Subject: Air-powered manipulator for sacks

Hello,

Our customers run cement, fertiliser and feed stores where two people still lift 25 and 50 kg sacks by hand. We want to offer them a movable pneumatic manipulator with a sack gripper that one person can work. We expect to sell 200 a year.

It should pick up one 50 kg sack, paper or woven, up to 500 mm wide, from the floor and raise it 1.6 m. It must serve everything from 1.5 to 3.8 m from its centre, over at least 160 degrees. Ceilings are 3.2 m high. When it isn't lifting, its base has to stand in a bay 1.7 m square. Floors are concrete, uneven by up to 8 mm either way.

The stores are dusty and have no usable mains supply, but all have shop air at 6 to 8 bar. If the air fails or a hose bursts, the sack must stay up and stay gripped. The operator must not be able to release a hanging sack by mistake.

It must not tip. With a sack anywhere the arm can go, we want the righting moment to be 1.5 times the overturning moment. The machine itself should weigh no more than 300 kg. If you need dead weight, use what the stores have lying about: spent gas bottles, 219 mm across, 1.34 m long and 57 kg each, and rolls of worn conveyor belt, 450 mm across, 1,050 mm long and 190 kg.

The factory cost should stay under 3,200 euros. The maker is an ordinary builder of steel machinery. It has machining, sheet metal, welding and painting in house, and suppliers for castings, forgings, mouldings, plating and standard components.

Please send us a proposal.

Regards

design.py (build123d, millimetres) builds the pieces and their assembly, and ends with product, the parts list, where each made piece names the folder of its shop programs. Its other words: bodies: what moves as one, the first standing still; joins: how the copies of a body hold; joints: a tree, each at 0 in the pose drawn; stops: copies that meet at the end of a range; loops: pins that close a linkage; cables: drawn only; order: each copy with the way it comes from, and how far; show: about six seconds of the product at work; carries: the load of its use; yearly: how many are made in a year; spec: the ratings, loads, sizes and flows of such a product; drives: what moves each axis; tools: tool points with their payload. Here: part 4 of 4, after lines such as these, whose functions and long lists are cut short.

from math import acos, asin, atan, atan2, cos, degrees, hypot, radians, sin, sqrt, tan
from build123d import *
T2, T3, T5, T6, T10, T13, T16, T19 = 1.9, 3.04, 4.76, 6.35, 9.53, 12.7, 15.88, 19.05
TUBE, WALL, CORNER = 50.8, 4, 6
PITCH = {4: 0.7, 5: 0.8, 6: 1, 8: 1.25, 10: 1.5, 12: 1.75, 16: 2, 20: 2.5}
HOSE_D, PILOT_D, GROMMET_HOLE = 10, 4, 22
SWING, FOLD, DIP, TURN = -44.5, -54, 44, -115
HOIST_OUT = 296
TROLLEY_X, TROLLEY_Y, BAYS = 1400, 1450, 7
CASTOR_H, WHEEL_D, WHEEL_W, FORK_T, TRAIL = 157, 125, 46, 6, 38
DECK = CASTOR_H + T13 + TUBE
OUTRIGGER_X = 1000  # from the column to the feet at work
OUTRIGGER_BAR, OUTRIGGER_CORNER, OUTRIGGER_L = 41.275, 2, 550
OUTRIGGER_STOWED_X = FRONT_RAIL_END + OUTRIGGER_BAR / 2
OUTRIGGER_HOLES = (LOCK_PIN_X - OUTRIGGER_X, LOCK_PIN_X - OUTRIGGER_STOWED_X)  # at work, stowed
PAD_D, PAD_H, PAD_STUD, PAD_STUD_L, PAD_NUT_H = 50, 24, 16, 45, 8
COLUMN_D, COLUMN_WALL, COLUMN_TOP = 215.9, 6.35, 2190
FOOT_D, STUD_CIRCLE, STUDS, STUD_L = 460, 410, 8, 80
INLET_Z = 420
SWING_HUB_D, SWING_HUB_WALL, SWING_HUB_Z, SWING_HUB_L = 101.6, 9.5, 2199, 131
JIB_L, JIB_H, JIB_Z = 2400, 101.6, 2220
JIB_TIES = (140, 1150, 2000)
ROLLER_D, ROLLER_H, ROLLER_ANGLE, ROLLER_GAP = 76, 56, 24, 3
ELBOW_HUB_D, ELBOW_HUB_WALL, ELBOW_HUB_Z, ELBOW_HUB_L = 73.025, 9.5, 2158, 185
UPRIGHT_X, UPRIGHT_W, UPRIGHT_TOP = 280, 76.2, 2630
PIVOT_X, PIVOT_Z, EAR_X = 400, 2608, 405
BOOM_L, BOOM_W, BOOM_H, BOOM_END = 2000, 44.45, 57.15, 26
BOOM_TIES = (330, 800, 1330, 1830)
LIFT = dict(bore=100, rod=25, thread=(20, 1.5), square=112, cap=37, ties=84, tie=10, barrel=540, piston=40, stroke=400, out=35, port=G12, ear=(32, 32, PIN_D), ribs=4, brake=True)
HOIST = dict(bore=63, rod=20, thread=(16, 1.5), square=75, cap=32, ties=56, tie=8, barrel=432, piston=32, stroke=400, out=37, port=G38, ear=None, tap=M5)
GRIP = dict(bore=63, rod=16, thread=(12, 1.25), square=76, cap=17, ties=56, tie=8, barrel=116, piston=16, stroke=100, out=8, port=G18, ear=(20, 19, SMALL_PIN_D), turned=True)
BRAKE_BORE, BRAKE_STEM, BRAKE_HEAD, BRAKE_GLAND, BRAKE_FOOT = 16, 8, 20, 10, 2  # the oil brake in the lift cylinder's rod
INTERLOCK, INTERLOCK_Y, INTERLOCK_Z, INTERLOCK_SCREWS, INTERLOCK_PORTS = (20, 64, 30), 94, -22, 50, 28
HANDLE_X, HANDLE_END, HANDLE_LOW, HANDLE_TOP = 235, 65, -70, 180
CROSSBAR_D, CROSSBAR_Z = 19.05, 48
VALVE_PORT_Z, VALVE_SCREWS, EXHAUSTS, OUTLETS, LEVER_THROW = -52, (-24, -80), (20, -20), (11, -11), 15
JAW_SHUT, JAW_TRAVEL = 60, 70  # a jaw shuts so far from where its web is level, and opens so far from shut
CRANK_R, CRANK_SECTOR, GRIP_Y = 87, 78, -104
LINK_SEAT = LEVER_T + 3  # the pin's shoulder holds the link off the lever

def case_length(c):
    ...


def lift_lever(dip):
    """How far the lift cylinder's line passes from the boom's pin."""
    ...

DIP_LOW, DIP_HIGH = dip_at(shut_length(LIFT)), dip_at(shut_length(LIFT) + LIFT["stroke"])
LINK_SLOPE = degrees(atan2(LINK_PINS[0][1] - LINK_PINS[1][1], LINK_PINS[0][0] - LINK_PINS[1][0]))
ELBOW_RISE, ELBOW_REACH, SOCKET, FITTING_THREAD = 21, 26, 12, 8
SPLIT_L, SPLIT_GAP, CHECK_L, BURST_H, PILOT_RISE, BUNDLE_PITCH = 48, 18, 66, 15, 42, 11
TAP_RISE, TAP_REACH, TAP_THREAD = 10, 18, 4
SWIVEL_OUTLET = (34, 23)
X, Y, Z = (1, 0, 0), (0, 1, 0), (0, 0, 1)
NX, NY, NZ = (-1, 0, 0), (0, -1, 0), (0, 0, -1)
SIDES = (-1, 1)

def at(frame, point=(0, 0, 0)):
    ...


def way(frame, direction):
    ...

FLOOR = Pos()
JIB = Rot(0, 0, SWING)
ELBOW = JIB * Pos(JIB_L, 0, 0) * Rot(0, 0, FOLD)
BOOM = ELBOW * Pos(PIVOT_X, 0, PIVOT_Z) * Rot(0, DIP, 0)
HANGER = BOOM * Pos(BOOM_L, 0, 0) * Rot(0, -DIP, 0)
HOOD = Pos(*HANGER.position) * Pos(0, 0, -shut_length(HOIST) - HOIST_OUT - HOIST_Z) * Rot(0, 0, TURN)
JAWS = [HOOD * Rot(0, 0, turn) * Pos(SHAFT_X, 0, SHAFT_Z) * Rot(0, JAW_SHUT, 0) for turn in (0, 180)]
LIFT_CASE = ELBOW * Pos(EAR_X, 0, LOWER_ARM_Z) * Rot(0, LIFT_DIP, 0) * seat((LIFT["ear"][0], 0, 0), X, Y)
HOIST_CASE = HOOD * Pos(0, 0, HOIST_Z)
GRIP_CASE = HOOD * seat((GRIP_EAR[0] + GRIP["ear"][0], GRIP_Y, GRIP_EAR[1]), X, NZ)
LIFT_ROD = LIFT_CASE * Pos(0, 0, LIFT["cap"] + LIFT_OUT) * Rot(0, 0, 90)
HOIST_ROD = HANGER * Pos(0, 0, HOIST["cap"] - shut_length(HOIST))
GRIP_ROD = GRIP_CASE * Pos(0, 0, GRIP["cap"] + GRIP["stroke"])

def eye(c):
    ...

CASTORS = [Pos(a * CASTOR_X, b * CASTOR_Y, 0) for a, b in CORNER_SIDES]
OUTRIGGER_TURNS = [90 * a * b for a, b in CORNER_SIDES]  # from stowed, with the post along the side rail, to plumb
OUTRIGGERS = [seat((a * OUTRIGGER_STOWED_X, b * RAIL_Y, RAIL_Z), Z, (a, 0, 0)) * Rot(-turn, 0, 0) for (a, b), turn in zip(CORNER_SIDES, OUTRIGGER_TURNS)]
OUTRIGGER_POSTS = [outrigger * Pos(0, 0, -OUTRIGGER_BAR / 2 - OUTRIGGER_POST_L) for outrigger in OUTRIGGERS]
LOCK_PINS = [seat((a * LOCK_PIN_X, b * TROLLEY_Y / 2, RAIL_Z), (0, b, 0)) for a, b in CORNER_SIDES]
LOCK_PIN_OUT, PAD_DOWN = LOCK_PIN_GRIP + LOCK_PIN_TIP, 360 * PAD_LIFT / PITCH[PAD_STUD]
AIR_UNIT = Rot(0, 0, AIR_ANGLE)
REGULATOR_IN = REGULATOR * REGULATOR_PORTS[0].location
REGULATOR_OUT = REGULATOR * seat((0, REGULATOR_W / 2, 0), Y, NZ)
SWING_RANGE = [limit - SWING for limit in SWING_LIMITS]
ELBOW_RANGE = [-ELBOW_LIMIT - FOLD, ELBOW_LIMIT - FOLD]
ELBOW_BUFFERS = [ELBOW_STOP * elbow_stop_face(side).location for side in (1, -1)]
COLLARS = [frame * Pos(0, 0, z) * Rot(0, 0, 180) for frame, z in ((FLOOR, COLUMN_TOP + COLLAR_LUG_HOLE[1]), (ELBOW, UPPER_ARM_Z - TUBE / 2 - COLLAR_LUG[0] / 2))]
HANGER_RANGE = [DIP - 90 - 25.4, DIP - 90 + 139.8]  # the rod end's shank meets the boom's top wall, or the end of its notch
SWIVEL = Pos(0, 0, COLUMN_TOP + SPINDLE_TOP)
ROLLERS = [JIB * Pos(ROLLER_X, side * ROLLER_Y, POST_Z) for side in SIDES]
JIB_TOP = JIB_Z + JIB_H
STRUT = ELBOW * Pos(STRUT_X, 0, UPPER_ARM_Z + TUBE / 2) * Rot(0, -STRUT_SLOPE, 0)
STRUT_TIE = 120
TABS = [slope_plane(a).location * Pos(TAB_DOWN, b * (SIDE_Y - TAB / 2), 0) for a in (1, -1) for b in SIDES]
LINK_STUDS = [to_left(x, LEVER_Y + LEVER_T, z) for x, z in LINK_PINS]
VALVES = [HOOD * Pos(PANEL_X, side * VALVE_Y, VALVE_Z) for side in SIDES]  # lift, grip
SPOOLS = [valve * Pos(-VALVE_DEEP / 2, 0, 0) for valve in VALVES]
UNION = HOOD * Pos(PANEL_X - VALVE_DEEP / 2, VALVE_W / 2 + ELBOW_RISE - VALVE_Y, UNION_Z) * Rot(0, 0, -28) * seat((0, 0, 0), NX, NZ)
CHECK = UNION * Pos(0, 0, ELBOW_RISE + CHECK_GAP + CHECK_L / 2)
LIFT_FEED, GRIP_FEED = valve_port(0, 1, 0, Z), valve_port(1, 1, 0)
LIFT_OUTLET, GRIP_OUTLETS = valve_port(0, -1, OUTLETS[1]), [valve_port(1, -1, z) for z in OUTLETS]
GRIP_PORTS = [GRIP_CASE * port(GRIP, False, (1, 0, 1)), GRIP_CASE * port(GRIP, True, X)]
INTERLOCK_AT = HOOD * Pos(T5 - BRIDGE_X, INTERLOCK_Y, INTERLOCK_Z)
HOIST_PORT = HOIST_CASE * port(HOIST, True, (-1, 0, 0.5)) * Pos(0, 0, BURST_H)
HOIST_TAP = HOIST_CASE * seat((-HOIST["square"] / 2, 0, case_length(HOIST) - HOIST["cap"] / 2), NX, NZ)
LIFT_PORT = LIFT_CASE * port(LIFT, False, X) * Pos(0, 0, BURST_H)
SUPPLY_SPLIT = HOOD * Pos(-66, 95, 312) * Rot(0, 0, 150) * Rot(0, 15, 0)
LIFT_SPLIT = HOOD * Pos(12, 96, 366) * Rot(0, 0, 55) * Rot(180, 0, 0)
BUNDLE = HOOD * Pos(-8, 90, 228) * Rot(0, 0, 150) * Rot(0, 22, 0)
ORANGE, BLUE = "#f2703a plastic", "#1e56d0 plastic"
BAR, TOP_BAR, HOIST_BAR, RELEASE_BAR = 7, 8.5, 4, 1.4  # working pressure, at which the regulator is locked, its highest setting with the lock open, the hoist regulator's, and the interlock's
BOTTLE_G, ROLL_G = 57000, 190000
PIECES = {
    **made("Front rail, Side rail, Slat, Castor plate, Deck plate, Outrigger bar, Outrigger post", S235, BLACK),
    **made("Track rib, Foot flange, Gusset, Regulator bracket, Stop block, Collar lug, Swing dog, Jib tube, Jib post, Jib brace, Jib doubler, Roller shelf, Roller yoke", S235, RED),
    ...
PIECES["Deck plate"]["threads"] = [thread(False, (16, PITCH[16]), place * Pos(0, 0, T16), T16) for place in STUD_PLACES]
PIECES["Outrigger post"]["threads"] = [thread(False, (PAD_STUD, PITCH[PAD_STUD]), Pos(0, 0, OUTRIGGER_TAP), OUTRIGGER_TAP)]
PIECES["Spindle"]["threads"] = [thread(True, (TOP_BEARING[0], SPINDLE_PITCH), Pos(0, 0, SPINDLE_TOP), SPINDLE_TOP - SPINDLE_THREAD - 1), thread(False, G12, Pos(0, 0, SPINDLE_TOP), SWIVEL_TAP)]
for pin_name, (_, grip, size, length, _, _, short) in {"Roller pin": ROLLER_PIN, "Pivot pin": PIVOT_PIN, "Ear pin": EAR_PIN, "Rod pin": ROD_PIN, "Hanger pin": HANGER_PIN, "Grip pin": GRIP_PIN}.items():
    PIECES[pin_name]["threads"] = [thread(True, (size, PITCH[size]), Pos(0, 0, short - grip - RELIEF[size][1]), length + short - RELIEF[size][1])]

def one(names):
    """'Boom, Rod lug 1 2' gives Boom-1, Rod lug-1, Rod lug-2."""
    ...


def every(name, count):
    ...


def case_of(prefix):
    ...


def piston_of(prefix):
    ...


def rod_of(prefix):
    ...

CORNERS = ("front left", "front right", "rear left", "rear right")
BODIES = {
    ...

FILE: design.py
    "jib": one("Swivel head, Swing hub, Swing cup, Top cup, Swing seal, Jib tube, Jib post, Jib brace, Jib doubler, Swing dog 1 2, Roller shelf, Roller yoke, Roller inner ring 1 2 3 4, "
               "Roller spacer 1 2, Roller washer 1 2, Eccentric 1 2, Roller pin 1 2, Washer M12 1 2, Lock nut M12 1 2, Jib tie 1 2 3, Elbow hub, Elbow cup 1 2, Elbow seal 1 2, Grease nipple 1 2"),
    "right roller": one("Roller 1, Roller outer ring 1 2"),
    "left roller": one("Roller 2, Roller outer ring 3 4"),
    "elbow": one("Elbow cone 1 2, Elbow spacer, Arm boss 1 2, Elbow arm, Lower arm, Elbow pin, Pin washer, Pin screw, Upright, Upright cap, Bolt sleeve, Strut, Elbow stop, Elbow buffer 1 2, Lug packer 1 2, Boom lug 1 2, "
                 "Cylinder lug 1 2, Arm bolt, Pivot pin, Ear pin, Ear spacer 1 2, Pin keeper 1 2, Washer M16 1 2 3, Lock nut M16 1 2 3, Strut tie, "
                 "Elbow collar, Collar lug 2, Collar screw 2, Collar washer 2 4, Disc spring stack 2, Tail screw 2, Lug washer 2, Washer M6 2 4, Lock nut M6 2 4"),
    "boom": one("Boom, Boom sleeve, Pivot bush 1 2, Rod lug 1 2, Rod pin, Rod spacer 1 2, Washer M16 4, Lock nut M16 4, Lift ball, Hanger pin, Hanger spacer 1 2, Washer M12 3, "
                "Lock nut M12 3, Hoist ball, Boom tie 1 2 3 4"),
    "lift cylinder": case_of("Lift") + one("Lift plunger, Lift burst valve, Lift throttle, Lift silencer"),
    "lift rod": rod_of("Lift"),
    "hanger": rod_of("Hoist"),
    "hood": case_of("Hoist") + every("Cover screw", 8) + every("Pillow screw", 8) + every("Elbow fitting", 5) + one(
        "Hoist burst valve, Hoist throttle, Hoist tap, Hoist silencer, Hoist screw 1 2 3 4, Right side, Left side, Bridge, Stirrup, Stay, Skid, Stay lug 1 2, Cover tab 1 2 3 4, Cover, Handle, Crossbar, Handle tab 1 2, "
        "Handle pad 1 2, Pin keeper 3, Tube plug 1 2, Handle bolt 1 2 3 4, Valve panel, Bearing shelf 1 2 3 4, Pillow block 1 2 3 4, Grip pin 1, Washer M8 1, Lock nut M8 1, Lift valve, Lift valve head, Grip valve, Grip valve head, "
        "Valve screw 1 2 3 4, Valve silencer 1 2 3 4, Port plug, Check valve, Check hose, Union elbow, Feed hose, Y fitting 1 2, Hose tie, Interlock valve, Interlock screw 1 2"),
    "front jaw": one("Jaw shaft 1, Jaw web 1, Jaw blade 1, Jaw crank, Link lever 1, Link pin 1, Link clip 1, Pillow ring 1 2, Set screw 1 2, Grip pin 2, Washer M8 2, Lock nut M8 2, Crank spacer, Grip ball"),
    "rear jaw": one("Jaw shaft 2, Jaw web 2, Jaw blade 2, Link lever 2, Link pin 2, Link clip 2, Pillow ring 3 4, Set screw 3 4"),
    "cross link": one("Cross link, Link bush 1 2"),
    "grip cylinder": case_of("Grip") + one("Grip check valve, Grip tee"),
    "grip rod": rod_of("Grip"),
    "lift lever": one("Lift lever"),
    "grip lever": one("Grip lever"),
    "lift spool": one("Lift spool"),
    "grip spool": one("Grip spool"),
}


def join(kind, *lines):
    """'Boom: Rod lug 1 2' joins the boom to both lugs."""
    return [[a, b, kind] for line in lines for a in one(line.split(": ")[0]) for b in one(line.split(": ")[1])]

JOINS = [
    # MIG fillet and butt welds, made in jigs before painting
    *join("weld",
          "Side rail 1 2: Front rail 1 2, Slat 1 2 3 4 5 6", "Front rail 1: Castor plate 1 2", "Front rail 2: Castor plate 3 4", "Side rail 1: Castor plate 1 3",
          "Side rail 2: Castor plate 2 4", "Deck plate: Slat 2 3 4 5", "Column: Foot flange, Track rib, Column cap, Gusset 1 2 3 4, Regulator bracket", "Foot flange: Gusset 1 2 3 4", "Column cap: Spindle, Stop block, Collar lug 1",
          *[f"Outrigger bar {n}: Outrigger post {n}" for n in (1, 2, 3, 4)],
          "Jib tube: Swing hub, Elbow hub, Jib post, Jib doubler, Swing dog 1 2", "Jib brace: Jib post, Jib doubler", "Jib doubler: Elbow hub", "Jib post: Roller shelf, Roller yoke",
          "Arm boss 2: Elbow pin, Elbow arm", "Upright: Elbow arm, Strut, Upright cap, Bolt sleeve, Lug packer 1 2", "Lug packer 1: Boom lug 1", "Lug packer 2: Boom lug 2",
          "Elbow arm: Strut, Collar lug 2", "Lower arm: Arm boss 1, Cylinder lug 1 2, Elbow stop",
          "Boom: Boom sleeve, Rod lug 1 2", "Bridge: Right side, Left side, Stirrup", "Stay: Right side, Left side, Stay lug 1 2, Skid", "Left side: Cover tab 1 4, Bearing shelf 1 3, Handle pad 1", "Right side: Cover tab 2 3, Bearing shelf 2 4, Handle pad 2",
          "Boom lug 1: Pin keeper 1", "Cylinder lug 1: Pin keeper 2", "Stay lug 2: Pin keeper 3",
          "Handle: Crossbar, Handle tab 1 2, Valve panel", "Jaw web 1: Jaw shaft 1, Jaw blade 1, Jaw crank, Link lever 1", "Jaw web 2: Jaw shaft 2, Jaw blade 2", "Jaw shaft 1: Jaw crank, Link lever 1", "Jaw shaft 2: Link lever 2"),
    *join("press",
          "Swing hub: Swing cup, Top cup, Swing seal", "Elbow hub: Elbow cup 1 2, Elbow seal 1 2", "Elbow pin: Elbow cone 2", "Roller 1: Roller outer ring 1 2", "Roller 2: Roller outer ring 3 4",
          "Boom sleeve: Pivot bush 1 2", "Cross link: Link bush 1 2", "Link lever 1: Link pin 1", "Link lever 2: Link pin 2"),
    # The plugs hold by their ribs, and the two short hoses by the fittings' collets
    *join("press", "Handle: Tube plug 1 2", "Feed hose: Elbow fitting 1, Union elbow", "Check hose: Union elbow, Check valve"),
    *join("tie", "Boom: Boom tie 1 2 3 4", "Strut: Strut tie", "Jib tube: Jib tie 1 2 3", "Parking strap: Slat 1 4", "Ballast strap 1 2: Ballast bottle 1 3, Ballast roll, Slat 5, Front rail 2"),
    *join("rests", "Ballast bottle 2: Slat 5 6"),
    # Screws and studs without a lock nut go in with medium threadlocker, and pipe threads with sealant; the Y fittings and the hose tie hang on their hoses
]


def joint(name, kind, on, moves, frame, point, axis, **more):
    return {"name": name, "type": kind, "on": on, "moves": moves, "at": at(frame, point), "axis": way(frame, axis), **more}


def outrigger_joints(n, corner):
    """With its pin drawn, an outrigger is pulled right out, turned post down, plugged in as far as its other hole and pinned; then its foot is screwed down and locked."""
    pin_, leg, foot, nut = (f"{corner} {name}" for name in ("pin", "outrigger", "foot", "jam nut"))
    screw = dict(pitch=PITCH[PAD_STUD], range=[0, 2 * PAD_DOWN])
    return [joint(pin_, "slide", "trolley", pin_, LOCK_PINS[n], (0, 0, -TUBE / 2), Z, range=[0, LOCK_PIN_OUT], comes_out=True),
            joint(leg, "turn-slide", "trolley", leg, OUTRIGGERS[n], (OUTRIGGER_HOLES[1], 0, 0), X, range={"slide": [0, OUTRIGGER_L], "turn": sorted((0, OUTRIGGER_TURNS[n]))},
                  after={pin_: LOCK_PIN_OUT, f"{leg}.slide": OUTRIGGER_L}, comes_out=True),
            joint(foot, "screw", leg, foot, OUTRIGGER_POSTS[n], ORIGIN, NZ, **screw),
            joint(nut, "screw", foot, nut, OUTRIGGER_POSTS[n], (0, 0, -PAD_NUT_H / 2), Z, **screw, after={foot: 2 * PAD_DOWN})]


def at_corners(name, *values):
    """One move for all four outriggers: the same value, or one each."""
    return {f"{corner} {name}": values[n % len(values)] for n, corner in enumerate(CORNERS)}


ORIGIN = (0, 0, 0)
HOISTED = {"hoist.slide": HOIST_OUT}
BOOM_RANGE = [DIP - DIP_LOW, DIP - DIP_HIGH]
JOINTS = [
    # A collar drags with 2 x spring force x screw radius x sinh(3 x friction), either way. At a friction of 0.2, 0.25 and 0.3 that is 68, 87 and 109 N m at the swing
    # and 54, 70 and 87 N m at the elbow, which the twist of the loaded jib turns with 47 N m at most. A further washer under the springs takes up wear.
    # The arm is parked with its gripper set down. Before the trolley is moved, the empty arm is swung to the right and folded forward, and the parking strap
    # is drawn from the boom's tip to the right side rail: that holds both axes on their buffers.
    joint("swing", "hinge", "trolley", "jib", JIB, (0, 0, SWING_HUB_Z + SWING_HUB_L / 2), Z, range=SWING_RANGE, holds_by=one("Swing collar, Swing hub")),
    joint("elbow", "hinge", "jib", "elbow", ELBOW, (0, 0, ELBOW_HUB_Z + ELBOW_HUB_L / 2), Z, range=ELBOW_RANGE, after=HOISTED, holds_by=one("Elbow collar, Elbow hub")),
    joint("boom", "hinge", "elbow", "boom", BOOM, ORIGIN, NY, range=BOOM_RANGE, after=HOISTED),
    # The gripper hangs plumb; the rod end's ball also lets it lean 13 degrees sideways
    joint("hanger", "hinge", "boom", "hanger", HANGER, ORIGIN, Y, range=HANGER_RANGE, after=HOISTED, holds_by="load"),
    # The rod turns in its barrel without a stop; the hoses limit it
    joint("hoist", "turn-slide", "hanger", "hood", HOIST_CASE, (0, 0, case_length(HOIST)), Z, range={"slide": [HOIST_OUT - HOIST["stroke"], HOIST_OUT], "turn": [-180, 180]}),
    joint("jaws", "hinge", "hood", "front jaw", JAWS[0], ORIGIN, NY, range=[0, JAW_TRAVEL], after=HOISTED),
    joint("rear jaw", "hinge", "hood", "rear jaw", JAWS[1], ORIGIN, NY),
    joint("cross link", "hinge", "front jaw", "cross link", HOOD * LINK_STUDS[0], (0, 0, LINK_SEAT + T10 / 2), Z),
    joint("grip ear", "hinge", "hood", "grip cylinder", GRIP_CASE, (0, 0, -GRIP["ear"][0]), Y),
    joint("grip stroke", "slide", "grip cylinder", "grip rod", GRIP_CASE, (0, 0, case_length(GRIP)), Z),
    joint("lift ear", "hinge", "elbow", "lift cylinder", LIFT_CASE, (0, 0, -LIFT["ear"][0]), X),
    joint("lift stroke", "slide", "lift cylinder", "lift rod", LIFT_CASE, (0, 0, case_length(LIFT)), Z),
    *[joint(f"{side} roller", "hinge", "jib", f"{side} roller", roller, (0, 0, ROLLER_GAP + ROLLER_H / 2), Z) for side, roller in zip(("right", "left"), ROLLERS)],
    *[joint(f"{name} lever", "hinge", "hood", f"{name} lever", valve, ORIGIN, NY, range=[-LEVER_THROW, LEVER_THROW], holds_by=holder)
      for name, valve, holder in zip(("lift", "grip"), VALVES, ("hand", one("Grip lever, Grip valve head")))],
    *[joint(f"{name} spool", "slide", "hood", f"{name} spool", spool, (0, 0, VALVE_PORT_Z), Z) for name, spool in zip(("lift", "grip"), SPOOLS)],
    *[joint(f"{corner} castor", "hinge", "trolley", f"{corner} castor", castor, (0, 0, 140), Z) for corner, castor in zip(CORNERS, CASTORS)],
    *[joint(f"{corner} wheel", "hinge", f"{corner} castor", f"{corner} wheel", castor, (0, -TRAIL, WHEEL_D / 2), X) for corner, castor in zip(CORNERS, CASTORS)],
    *[item for n, corner in enumerate(CORNERS) for item in outrigger_joints(n, corner)],
]
STOPS = [
    *[{"joint": "swing", "at": end, "between": [f"Swing dog-{n + 1}", f"Buffer-{n + 1}"]} for n, end in enumerate(SWING_RANGE)],
    *[{"joint": "elbow", "at": end, "between": [f"Elbow buffer-{2 - n}", "Jib doubler-1"]} for n, end in enumerate(ELBOW_RANGE)],
    *[{"joint": "hanger", "at": end, "between": one("Hoist rod end, Boom")} for end in HANGER_RANGE],
]
LOOPS = [
    {"between": ["lift rod", "boom"], "at": at(LIFT_ROD * eye(LIFT)), "axis": way(BOOM, Y)},
    {"between": ["grip rod", "front jaw"], "at": at(GRIP_ROD * eye(GRIP)), "axis": way(HOOD, Y)},
    {"between": ["cross link", "rear jaw"], "at": at(HOOD * LINK_STUDS[1], (0, 0, LINK_SEAT + T10 / 2)), "axis": way(HOOD, Y)},
    *[{"between": [f"{name} spool", f"{name} lever"], "type": "slot", "at": at(spool), "axis": way(HOOD, Y), "along": way(HOOD, X)} for name, spool in zip(("lift", "grip"), SPOOLS)],
]


def thrust(c, rod_side=False, bar=BAR):
    """Newtons, at the working pressure unless another is given."""
    return round(bar / 10 * 3.1416 / 4 * (c["bore"] ** 2 - (c["rod"] if rod_side else BRAKE_STEM if "brake" in c else 0) ** 2))


LIFT_LEVER = lift_lever(DIP_HIGH) / 1000
DRIVES = [
    {"joint": "boom", "by": one("Lift barrel, Lift piston rod"), "rated": round(thrust(LIFT) * LIFT_LEVER), "peak": round(thrust(LIFT) * LIFT_LEVER * TOP_BAR / BAR), "speed": 12},
    {"joint": "hoist.slide", "by": one("Hoist barrel, Hoist piston rod"), "rated": thrust(HOIST, True, HOIST_BAR), "peak": thrust(HOIST, True, HOIST_BAR), "speed": 300},
    {"joint": "jaws", "by": one("Grip barrel, Grip piston rod"), "rated": round(thrust(GRIP) * CRANK_R * cos(radians(JAW_TRAVEL / 2)) / 1000),
     "peak": round(thrust(GRIP) * CRANK_R * cos(radians(JAW_TRAVEL / 2)) / 1000 * TOP_BAR / BAR), "speed": 60},
]


def route(body, frame, *stations):
    return [[body, at(frame, point), way(frame, direction)] for point, direction in stations]


def socket(body, frame, mouth, out, leaving):
    """The hose's end in a push-in socket whose mouth faces out."""
    bottom = tuple(m - o * (SOCKET - 1) for m, o in zip(mouth, out))
    clear = tuple(m + o * 4 for m, o in zip(mouth, out))
    back = tuple(-o for o in out)
    return route(body, frame, (bottom, out), (clear, out)) if leaving else route(body, frame, (clear, back), (bottom, back))


def elbow_end(body, frame, leaving):
    return socket(body, frame, (ELBOW_REACH, 0, ELBOW_RISE), X, leaving)


def split_end(frame, branch, leaving):
    return socket("hood", frame, (branch * SPLIT_GAP / 2, 0, -SPLIT_L / 2), NZ, leaving) if branch else socket("hood", frame, (0, 0, SPLIT_L / 2), Z, leaving)


def on_boom(y):
    return route("boom", BOOM, *[((x, y, BOOM_H / 2 + HOSE_D / 2 + 0.3), X) for x in BOOM_TIES])


def pilot_end(body, frame, leaving):
    return socket(body, frame, (0, 0, PILOT_RISE), Z, leaving)


def interlock_end(side, leaving):
    return socket("hood", INTERLOCK_AT, (INTERLOCK[0] / 2, side * INTERLOCK_PORTS / 2, 10 - INTERLOCK[2]), NZ, leaving)


def in_bundle(n, direction):
    return route("hood", BUNDLE, *[((n * BUNDLE_PITCH, 0, z * direction[2]), direction) for z in (-4, 4)])


def hose(colour, *parts, d=HOSE_D):
    return {"d": d, "finish": colour, "through": [station for part in parts for station in part]}


ON_STRUT, ON_JIB = (z + HOSE_D / 2 + 0.3 for z in (TUBE / 2, JIB_TOP))
ELBOW_SLACK = 75  # the supply hose bows sideways between jib and strut, so that the arm can straighten
# There is no electricity. One air rail, 7 bar, about 250 l/min while lifting, in polyurethane hose 10 x 6.5, the pilots in 4 x 2.5:
#   shop air > lockable venting inlet valve > filter-regulator > column > rotary union > jib > boom > supply Y fitting
#   supply Y > check valve > lift valve (closed centre) > lift Y > 4 bar regulator, throttle and burst valve of the hoist cylinder's rod side; > throttle and burst valve of the lift cylinder's rear port
#   supply Y > grip valve > pilot-operated check valve > grip cylinder's rear port, to shut; > interlock valve > its front port, to open
#   pilots: hoist cylinder's rod side, inside its throttle and burst valve > interlock valve; grip cylinder's front port > pilot-operated check valve
# The lift lever springs back, so the arm stops when it is let go. With a sack the hoist cylinder draws in first, at 2.9 bar, and then the boom rises;
# they come down in the other order. The port throttles set the speed upward, the valves' throttling silencers the speed downward and that of the jaws.
# The hoist cylinder weighs what hangs on it: 1.2 bar empty, 2.0 with 25 kg and 2.9 with 50 kg, 0.35 less while it lowers, and more once the boom rises.
# Above 1.4 bar the interlock valve shuts the opening line, so with 17 kg or more aloft the check valve keeps the jaws shut. They open when the gripper is let down
# on its sack, at any height, or sinks empty on its hoist. The grip lever springs back from open, so no command is stored. The interlock vents nothing,
# and its bypass lets air out: open jaws stay open on the way to the next sack, and shut at any height.
# If a sack slips out, the lift cylinder's oil brake holds the boom to 0.45 m/s at its tip, its usual pace, and it comes to rest without overshoot.
# While the hoist cylinder alone has lifted, at knee height, the gripper hops some 0.15 m against that cylinder's silencer.
# If a lift hose bursts or pulls out, the burst valves shut both cylinders; if the supply fails or is locked out, the load stays up and the jaws stay shut.
# Before opening a line, lower the gripper to the floor, work both levers and press the check valve's bleed button.
CABLES = [
    hose(ORANGE, elbow_end("trolley", REGULATOR_OUT, True),
         route("trolley", FLOOR, ((-62, 101, 850), NZ), ((-112, 40, 520), (-0.15, -0.25, -1)), ((-300, -20, DECK + 45), (-1, -0.15, -0.35)), ((-470, -95, DECK + 7), (-0.15, -1, 0)),
               ((-410, -215, DECK + 7), (1, -0.6, 0)), ((-280, -250, DECK + 26), (1, -0.2, 0.35)), ((-60, -230, 385), (1, 0.3, 0.7)),
               ((0, -COLUMN_D / 2 - 12, INLET_Z), Y), ((0, -COLUMN_D / 2 + 16, INLET_Z), Y), ((0, 0, INLET_Z + 110), Z), ((0, 0, COLUMN_TOP - 80), Z)),
         socket("trolley", SWIVEL, (0, 0, -12), NZ, False)),
    hose(ORANGE, socket("jib", JIB * SWIVEL, (SWIVEL_OUTLET[0], 0, SWIVEL_OUTLET[1]), X, True),
         route("jib", JIB, ((JIB_TIES[0], 0, ON_JIB), X), ((JIB_TIES[0] + 400, 0, ON_JIB + 14), X), ((JIB_TIES[1], 0, ON_JIB), X), ((JIB_TIES[1] + 450, 0, ON_JIB + 14), X),
               ((JIB_TIES[2], 0, ON_JIB), X), ((JIB_TIES[2] + 90, 15, ON_JIB + 10), (1, 0.4, 0.35)), ((JIB_L - 130, ELBOW_SLACK, 2430), (1, 0, 0.55))),
         route("elbow", STRUT, ((STRUT_TIE - 15, 0, ON_STRUT), X), ((STRUT_TIE + 15, 0, ON_STRUT), X)),
         route("elbow", ELBOW, ((UPRIGHT_X - 30, 48, 2600), (1, 0.45, 0.3)), ((PIVOT_X - 20, 95, 2640), (1, 0.2, 0.2))),
         route("boom", BOOM, ((BOOM_TIES[0] - 170, 45, 75), (1, -0.45, -0.3))), on_boom(5.5),
         route("boom", BOOM, ((BOOM_L, 0, 52), (1, -0.2, 0.15))),
         route("hanger", HOOD, ((65, -100, 705), (-0.45, -0.1, -1))), route("hood", HOOD, ((-68, -10, 432), (-0.25, 1, -0.7))), split_end(SUPPLY_SPLIT, 0, False)),
    hose(ORANGE, split_end(SUPPLY_SPLIT, -1, True), in_bundle(0, NZ), route("hood", HOOD, ((38, 52, 194), (1, -0.65, -0.05))), socket("hood", CHECK, (0, 0, CHECK_L / 2), Z, False)),
    hose(ORANGE, split_end(SUPPLY_SPLIT, 1, True), in_bundle(1, NZ), route("hood", HOOD, ((55, 102, 125), (1, 0.1, -0.8))), elbow_end("hood", GRIP_FEED, False)),
    hose(BLUE, elbow_end("hood", LIFT_OUTLET, True), route("hood", HOOD, ((82, -64, 86), (-0.4, 1, 0.25)), ((56, 45, 132), (-0.45, 1, 0.7))), in_bundle(-1, Z), split_end(LIFT_SPLIT, 0, False)),
    hose(BLUE, split_end(LIFT_SPLIT, 1, True), route("hood", HOOD, ((-2, 118, 465), (-0.55, 0.3, 1)), ((-58, 122, 510), (-1, -0.3, 0.25)), ((-98, 92, 486), (-0.1, -0.8, -1)), ((-62, 73, 455), (1, -0.1, -0.3))),
         elbow_end("hood", HOIST_PORT, False)),
    hose(BLUE, elbow_end("lift cylinder", LIFT_PORT, True), route("elbow", ELBOW, ((480, 100, 2290), (0, 0.25, 1)), ((480, 170, 2590), (0, 0.15, 1)), ((455, 100, 2680), (-0.1, -1, 0.1))),
         route("boom", BOOM, ((BOOM_TIES[0] - 190, -12, 62), (1, -0.05, -0.35))), on_boom(-5.5),
         route("boom", BOOM, ((BOOM_L, -24, 50), (1, -0.6, 0.05))),
         route("hanger", HOOD, ((5, -118, 725), (-0.5, -0.1, -1))), route("hood", HOOD, ((-42, 22, 505), (0.55, 1, -0.8))), split_end(LIFT_SPLIT, -1, False)),
    hose(ORANGE, elbow_end("hood", GRIP_OUTLETS[0], True), route("hood", HOOD, ((60, 52, 62), (-1, 0.1, -1)), ((19, 48.5, 0), (-0.1, 0, -1)), ((17, 48.5, -70), NZ), ((-40, -8, -142), (-1, -0.75, 0))),
         elbow_end("grip cylinder", GRIP_PORTS[0], False)),
    hose(ORANGE, elbow_end("hood", GRIP_OUTLETS[1], True), route("hood", HOOD, ((72, 50, 52), (-1, 0.1, -0.8)), ((32, 48.5, 0), (-0.15, 0, -1)), ((30, 50, -70), (0, 0.15, -1)), ((-20, 78, -125), (-1, 0.2, 0))),
         interlock_end(-1, False)),
    hose(ORANGE, interlock_end(1, True), route("hood", HOOD, ((-45, 102, -130), (1, -0.35, -1)), ((10, 35, -172), (0.1, -1, 0))), elbow_end("grip cylinder", GRIP_PORTS[1], False)),
    # Pilots
    hose(BLUE, socket("hood", HOIST_TAP, (TAP_REACH, 0, TAP_RISE), X, True),
         route("hood", HOOD, ((-42, 8, 250), NZ), ((-45, 28, 10), (0, 0.2, -1)), ((-38, 52, INTERLOCK_Z), (0.7, 1, -0.1)), ((-21, 77, INTERLOCK_Z), Y), ((-38, INTERLOCK_Y, INTERLOCK_Z), NX)),
         socket("hood", INTERLOCK_AT, (INTERLOCK[0], 0, 0), X, False), d=PILOT_D),
    hose(ORANGE, pilot_end("grip cylinder", GRIP_PORTS[1], True), route("grip cylinder", HOOD, ((-60, 15, -90), NX)), pilot_end("grip cylinder", GRIP_PORTS[0], False), d=PILOT_D),
]


def put(names, frame=FLOOR, direction=Z, travel=120, **more):
    return {"put": one(names) if isinstance(names, str) else names, "from": way(frame, direction), "travel": travel, **more}


def along(names, frame, *moves):
    """Several straight moves, from the piece's place outward."""
    return {"put": one(names) if isinstance(names, str) else names, "path": [[b - a for a, b in zip(at(frame), at(frame, move))] for move in moves]}


def each(names, *how):
    return [put([name], *how) for name in one(names)]


def group(name, *steps):
    return {"group": name, "steps": list(steps)}


def pinned(frame, names, travel=130):
    """A pin from the left, its washer and nut from the right."""
    pin_, washer, nut = one(names)
    return [put([pin_], frame, NY, travel), put([washer], frame, Y, 40), put([nut], frame, Y, 40)]


def collar_springs(n):
    frame = COLLARS[n - 1]
    return [*each(f"Collar washer {n}, Collar screw {n}", frame, NY, 80), *each(f"Collar washer {n + 2}, Disc spring stack {n}, Washer M6 {n}, Lock nut M6 {n}", frame, Y, 45)]


def collar_tail(n):
    frame = COLLARS[n - 1]
    return [*each(f"Lug washer {n}, Tail screw {n}", frame, Y, 60), *each(f"Washer M6 {n + 2}, Lock nut M6 {n + 2}", frame, NY, 25)]


def with_rod_end(prefix, rod, *inside):
    return [{"put": [*case_of(prefix), *piston_of(prefix), *inside]}, put(f"{prefix} jam nut", rod, Z, 60), put(f"{prefix} rod end, {prefix} ball", rod, Z, 60)]


def roller_group(n):
    a, b = 2 * n - 1, 2 * n
    return group(f"roller {n}", {"put": [f"Roller-{n}"]}, put(f"Roller inner ring {a}, Roller outer ring {a}", FLOOR, NZ, 30), put(f"Roller spacer {n}", FLOOR, Z, 60), put(f"Roller inner ring {b}, Roller outer ring {b}", FLOOR, Z, 30),
                 put(f"Eccentric {n}"), put(f"Roller washer {n}", FLOOR, NZ, 20))


def outrigger_steps(n):
    frame = OUTRIGGERS[n - 1]
    return [group(f"foot {n}", {"put": [f"Levelling foot-{n}"]}, put(f"Foot jam nut {n}", frame, Z, 60)),
            group(f"outrigger {n}", {"put": [f"Outrigger bar-{n}"]}, put(f"Outrigger post {n}", frame, NZ, 30), put([f"@foot {n}"], frame, NZ, 60)),
            put([f"@outrigger {n}"], frame, X, OUTRIGGER_L), put(f"Outrigger pin {n}", LOCK_PINS[n - 1], Z, 70)]


def jaw_group(n):
    jaw = JAWS[n - 1]
    return group(f"jaw {n}", {"put": [f"Jaw shaft-{n}"]}, *([put("Jaw crank", HOOD, NY)] if n == 1 else []), put(f"Link lever {n}", HOOD, Y, 60), put(f"Jaw web {n}", jaw, X), put(f"Jaw blade {n}", jaw, X),
                 put(f"Link pin {n}", HOOD, Y, 40), put(f"Pillow block {2 * n - 1}, Pillow ring {2 * n - 1}", HOOD, NY, 40), put(f"Pillow block {2 * n}, Pillow ring {2 * n}", HOOD, Y, 40),
                 put(f"Set screw {2 * n - 1} {2 * n}", HOOD, NZ, 30))


ORDER = [
    group("air unit", {"put": one("Regulator, Regulator knob, Gauge")}, put("Inlet valve", AIR_UNIT, NY, 20), put("Elbow fitting 6", AIR_UNIT, Y, 20)),
    group("trolley", {"put": one("Front rail 1")}, put("Side rail 1 2"), put(every("Slat", BAYS - 1)), put("Front rail 2"), put("Castor plate 1 2 3 4", FLOOR, NZ), put("Deck plate"),
          *[put(f"Castor top {n}, Castor fork {n}, Castor wheel {n}", FLOOR, NZ) for n in (1, 2, 3, 4)],
          *[along([f"Castor {name}-{n + 1}" for n in range(16) if n // 2 % 2 == k], FLOOR, (0, 0, -20), (side * 40, 0, 0), (0, 0, -160)) for name in ("washer", "bolt") for k, side in enumerate(SIDES)], put(every("Stud", STUDS))),
    {"put": ["@trolley"]},
    *[step for n in (1, 2, 3, 4) for step in outrigger_steps(n)],
    group("column head", {"put": one("Column cap")}, put("Spindle"), put("Stop block, Collar lug 1")),
    group("column", {"put": one("Foot flange")}, put("Column"), put("Track rib", FLOOR, Z, 320), put("Gusset 1 2 3 4"), put(["@column head"]), put("Regulator bracket", AIR_UNIT, X),
          put("Column grommet", FLOOR, NY, 20), put("Buffer 1 2", FLOOR, NY, 30)),
    put(["@column"]), put(every("Foot washer", STUDS)), put(every("Foot nut", STUDS)), put(["@air unit"], FLOOR, NZ), put("Panel nut", FLOOR, Z, 60),
    *each("Ballast bottle 2 1 3, Ballast roll", FLOOR, Z, 300), {"put": one("Ballast strap 1 2, Parking strap"), "in_place": "tied"},
    roller_group(1), roller_group(2),
    group("jib", {"put": one("Jib tube")}, put("Swing hub", JIB, NX), put("Jib post, Jib doubler", JIB, NZ), put("Swing dog 1", JIB, NY), put("Swing dog 2", JIB, Y),
          put("Elbow hub", JIB, X), put("Roller yoke", JIB, NX, 160), put("Jib brace", JIB, Y), put("Roller shelf", JIB, NZ),
          put("Swing cone, Swing cup", JIB, NZ, 50), put("Swing seal", JIB, NZ, 30), put("Top cup", JIB, Z, 40), put("Swing collar", JIB, NZ, 40),
          put("Elbow cone 1, Elbow cup 1", JIB, NZ, 50), put("Elbow seal 1", JIB, NZ, 30), put("Elbow spacer", JIB, Z, 190), put("Elbow cone 2, Elbow cup 2", JIB, Z, 50), put("Elbow seal 2, Elbow collar", JIB, Z, 30),
          put("Grease nipple 1", JIB, NX, 20), put("Grease nipple 2", JIB, Y, 20), *collar_springs(1), *collar_springs(2),
          put(["@roller 1"], JIB, NY), put(["@roller 2"], JIB, Y), put("Roller pin 1 2"), put("Washer M12 1 2", JIB, NZ, 40), put("Lock nut M12 1 2", JIB, NZ, 40)),
    put(["@jib"], FLOOR, Z, 520), put("Top cone"), put("Dust cap"), put("Bearing nut"), put("Swivel stem, Swivel head"), *collar_tail(1),
    group("elbow frame", {"put": one("Arm boss 2")}, put("Elbow arm", ELBOW, X), put("Elbow pin", ELBOW, NZ, 80), put("Collar lug 2", ELBOW, NZ, 30), put("Upright", ELBOW, X), put("Strut", ELBOW, Z), put("Bolt sleeve", ELBOW, Y, 70), put("Upright cap"),
          *each("Lug packer 1, Boom lug 1", ELBOW, NY), *each("Lug packer 2, Boom lug 2", ELBOW, Y), put("Pin keeper 1", ELBOW, NY, 20)),
    group("lower arm", {"put": one("Lower arm")}, put("Arm boss 1", ELBOW, NX), put("Cylinder lug 1", ELBOW, NY), put("Cylinder lug 2", ELBOW, Y), put("Elbow stop"), put("Pin keeper 2", ELBOW, NY, 20),
          put("Elbow buffer 1", ELBOW_BUFFERS[0], Z, 20), put("Elbow buffer 2", ELBOW_BUFFERS[1], Z, 20)),
    put(["@elbow frame"], FLOOR, Z, 300), put(["@lower arm"], FLOOR, NZ), put("Pin washer", FLOOR, NZ), put("Pin screw", FLOOR, NZ), *pinned(ELBOW, "Arm bolt, Washer M16 1, Lock nut M16 1"), *collar_tail(2),
    jaw_group(1), jaw_group(2),
    group("right side", {"put": one("Right side")}, put("Cover tab 2 3, Bearing shelf 2 4, Handle pad 2", HOOD, NY, 40)),
    group("left side", {"put": one("Left side")}, put("Cover tab 1 4, Bearing shelf 1 3, Handle pad 1", HOOD, Y, 40)),
    group("stay", {"put": one("Stay")}, put("Stay lug 1 2", HOOD, Z, 40), put("Pin keeper 3", HOOD, Y, 20), put("Skid", HOOD, NZ, 40)),
    group("grip cylinder", *with_rod_end("Grip", GRIP_ROD), put("Grip check valve, Grip tee", HOOD, Y, 20)),
    group("hoist cylinder", *with_rod_end("Hoist", HOIST_ROD), put("Hoist silencer", HOOD, Y, 20)),
    group("lift valve", {"put": one("Lift valve, Lift valve head, Lift lever, Lift spool")}, put("Valve silencer 1 2, Elbow fitting 1", HOOD, Y, 20), put("Port plug, Elbow fitting 5", HOOD, NY, 20)),
    group("grip valve", {"put": one("Grip valve, Grip valve head, Grip lever, Grip spool")}, put("Valve silencer 3 4, Elbow fitting 2", HOOD, Y, 20), put("Elbow fitting 3 4", HOOD, NY, 20)),
    group("handle", {"put": one("Handle")}, put("Crossbar", HOOD, X, 60, turn={"at": at(HOOD, (HANDLE_X, 0, CROSSBAR_Z)), "axis": way(HOOD, X), "angle": 20}), put("Handle tab 1 2", HOOD, Z, 60), put("Valve panel", HOOD, NX), put("Tube plug 1 2", HOOD, NX, 30),
          put(["@lift valve", "@grip valve"], HOOD, NX), put("Valve screw 1 2 3 4", HOOD, X, 20)),
    group("cross link", {"put": one("Cross link")}, put("Link bush 1 2", HOOD, NY, 20)),
    group("gripper", {"put": one("Bridge")}, put("Stirrup", HOOD, NZ), put(["@right side"], HOOD, Y), put(["@stay"], HOOD, NY), put(["@left side"], HOOD, NY),
          put(["@hoist cylinder"]), put("Hoist screw 1 2 3 4", HOOD, NZ, 30), put("Interlock valve", HOOD, NZ, 80), put("Interlock screw 1 2", HOOD, NX, 20),
          put(["@grip cylinder"], HOOD, X, 340), along("Grip pin 1", HOOD, (0, 55, 0), (-120, 0, 0)), along("Washer M8 1", HOOD, (0, -15, 0), (-120, 0, 60)), along("Lock nut M8 1", HOOD, (0, -13, 0), (-120, 0, 60)),
          along(["@jaw 2"], HOOD, (75, 0, 0), (0, 0, -200)), put(["@jaw 1"], HOOD, NZ, 300),
          *[along([f"Pillow screw-{n + 1}" for n in range(8) if n // 2 % 2 == k], HOOD, (0, 0, -78), (0, side * 140, 0)) for k, side in enumerate(SIDES)],
          along(["@cross link"], HOOD, (0, -18, 0), (400 * cos(radians(LINK_SLOPE)), 0, 400 * sin(radians(LINK_SLOPE)))),
          put("Link clip 1", HOOD, X, 100), along("Link clip 2", HOOD, (40, 0, 0), (0, 0, -70), (0, 200, 0)),
          put("Crank spacer", HOOD, X, 80), along("Grip pin 2", HOOD, (0, 55, 0), (80, 0, 0)), along("Washer M8 2", HOOD, (0, -18, 0), (80, 0, 0)), along("Lock nut M8 2", HOOD, (0, -16, 0), (80, 0, 0)),
          put("Cover", HOOD, Z, 950), put(every("Cover screw", 4), HOOD, Z, 20), put("Cover screw 5 6", HOOD * TABS[0], Z, 20), put("Cover screw 7 8", HOOD * TABS[2], Z, 20),
          put(["@handle"], HOOD, X, 200), put("Handle bolt 1 2", HOOD, NY, 20), put("Handle bolt 3 4", HOOD, Y, 20), *each("Hoist burst valve, Hoist throttle", HOOD, Y, 250), put("Hoist tap", HOOD, NX, 30), put("Y fitting 1 2", HOOD, Y),
          *each("Feed hose, Union elbow", HOOD, Z, 40), *each("Check hose, Check valve", UNION, Z, 20)),
    put(["@gripper"]),
    group("boom", {"put": one("Boom")}, put("Boom sleeve", BOOM, Y, 60), put("Rod lug 1", BOOM, NY), put("Rod lug 2", BOOM, Y), put("Pivot bush 1", BOOM, NY, 40), put("Pivot bush 2", BOOM, Y, 40)),
    put(["@boom"]), *pinned(ELBOW, "Pivot pin, Washer M16 2, Lock nut M16 2"), put("Hanger spacer 1 2", BOOM, X, 60), *pinned(BOOM, "Hanger pin, Washer M12 3, Lock nut M12 3"),
    group("lift cylinder", *with_rod_end("Lift", LIFT_ROD, "Lift plunger-1"), put("Lift burst valve, Lift silencer", LIFT_CASE, Y, 20), put("Lift throttle", LIFT_CASE, Y, 20)),
    put(["@lift cylinder"], FLOOR, NZ), put("Ear spacer 1 2", LIFT_CASE, NY, 80), *pinned(ELBOW, "Ear pin, Washer M16 3, Lock nut M16 3"),
    put("Rod spacer 1 2", BOOM, NZ, 60), *pinned(BOOM, "Rod pin, Washer M16 4, Lock nut M16 4"),
    {"put": one("Jib tie 1 2 3, Boom tie 1 2 3 4, Strut tie, Hose tie"), "in_place": "tied"},
]

GRIP_POINT = at(HOOD, (0, 0, -290))
PAYLOAD = 50  # kg: one sack

product = {
    "name": "Pneumatic manipulator with sack gripper",
    "yearly": 200,
    "pieces": PIECES,
    "bodies": BODIES,
    "joins": JOINS,
    "joints": JOINTS,
    "stops": STOPS,
    "loops": LOOPS,
    "drives": DRIVES,
    "tools": [{"on": "Bridge-1", "at": GRIP_POINT, "payload_kg": PAYLOAD}],
    "cables": CABLES,
    "order": ORDER,
    "carries": [{"on": one("Jaw blade 1 2"), "newtons": round(PAYLOAD * 9.81)}],
    "show": [
        {"move": at_corners("pin", LOCK_PIN_OUT), "seconds": 0.2},
        {"move": at_corners("outrigger.slide", OUTRIGGER_L), "seconds": 0.3},
        {"move": at_corners("outrigger.turn", *OUTRIGGER_TURNS), "seconds": 0.2},
        {"move": at_corners("outrigger.slide", OUTRIGGER_X - OUTRIGGER_STOWED_X), "seconds": 0.2},
        {"move": {**at_corners("pin", 0), **at_corners("foot", PAD_DOWN), **at_corners("jam nut", PAD_DOWN)}, "seconds": 0.3},
        {"move": {"hoist.slide": 200, "lift lever": LEVER_THROW}, "seconds": 0.5},
        {"move": {"jaws": JAW_TRAVEL, "hoist.slide": 160, "lift lever": -LEVER_THROW, "grip lever": LEVER_THROW}, "seconds": 0.5},
        {"move": {"hoist.slide": 45, "grip lever": 0}, "seconds": 0.4},
        {"move": {"jaws": 0, "lift lever": 0, "grip lever": -LEVER_THROW}, "seconds": 0.5},
        {"move": {"hoist.slide": HOIST_OUT, "lift lever": LEVER_THROW}, "seconds": 0.5},
        {"move": {"boom": 30, "hanger": 30}, "seconds": 1},
        {"move": {"swing": -70, "elbow": 110, "hoist.turn": 90, "lift lever": 0}, "seconds": 1.4},
        {"move": {"boom": 0, "hanger": 0, "lift lever": -LEVER_THROW}, "seconds": 0.9},
        {"move": {"hoist.slide": 150}, "seconds": 0.4},
        {"move": {"jaws": JAW_TRAVEL, "lift lever": 0, "grip lever": LEVER_THROW}, "seconds": 0.5},
    ],
    "spec": {
        "grams": 300000 + 3 * BOTTLE_G + ROLL_G,
        "loads": [{"in": f"{name} barrel-1", "bar": bar} for name, bar in (("Lift", BAR), ("Hoist", HOIST_BAR), ("Grip", BAR))],
        "flows": [
            {"of": "air", "bar": BAR, "in": at(REGULATOR_IN, (0, 0, 68)), "out": at(REGULATOR_OUT, (ELBOW_REACH - SOCKET - 2, 0, ELBOW_RISE)), "bore": 5},
            *[{"of": "air", "bar": BAR, "in": at(feed, (ELBOW_REACH - SOCKET - 2, 0, ELBOW_RISE)), "out": at(outlet, (ELBOW_REACH - SOCKET - 2, 0, ELBOW_RISE)), "open": {lever: LEVER_THROW}, "shut": {lever: -LEVER_THROW}}
              for feed, outlet, lever in ((LIFT_FEED, LIFT_OUTLET, "lift lever"), (GRIP_FEED, GRIP_OUTLETS[1], "grip lever"))],
        ],
    },
}
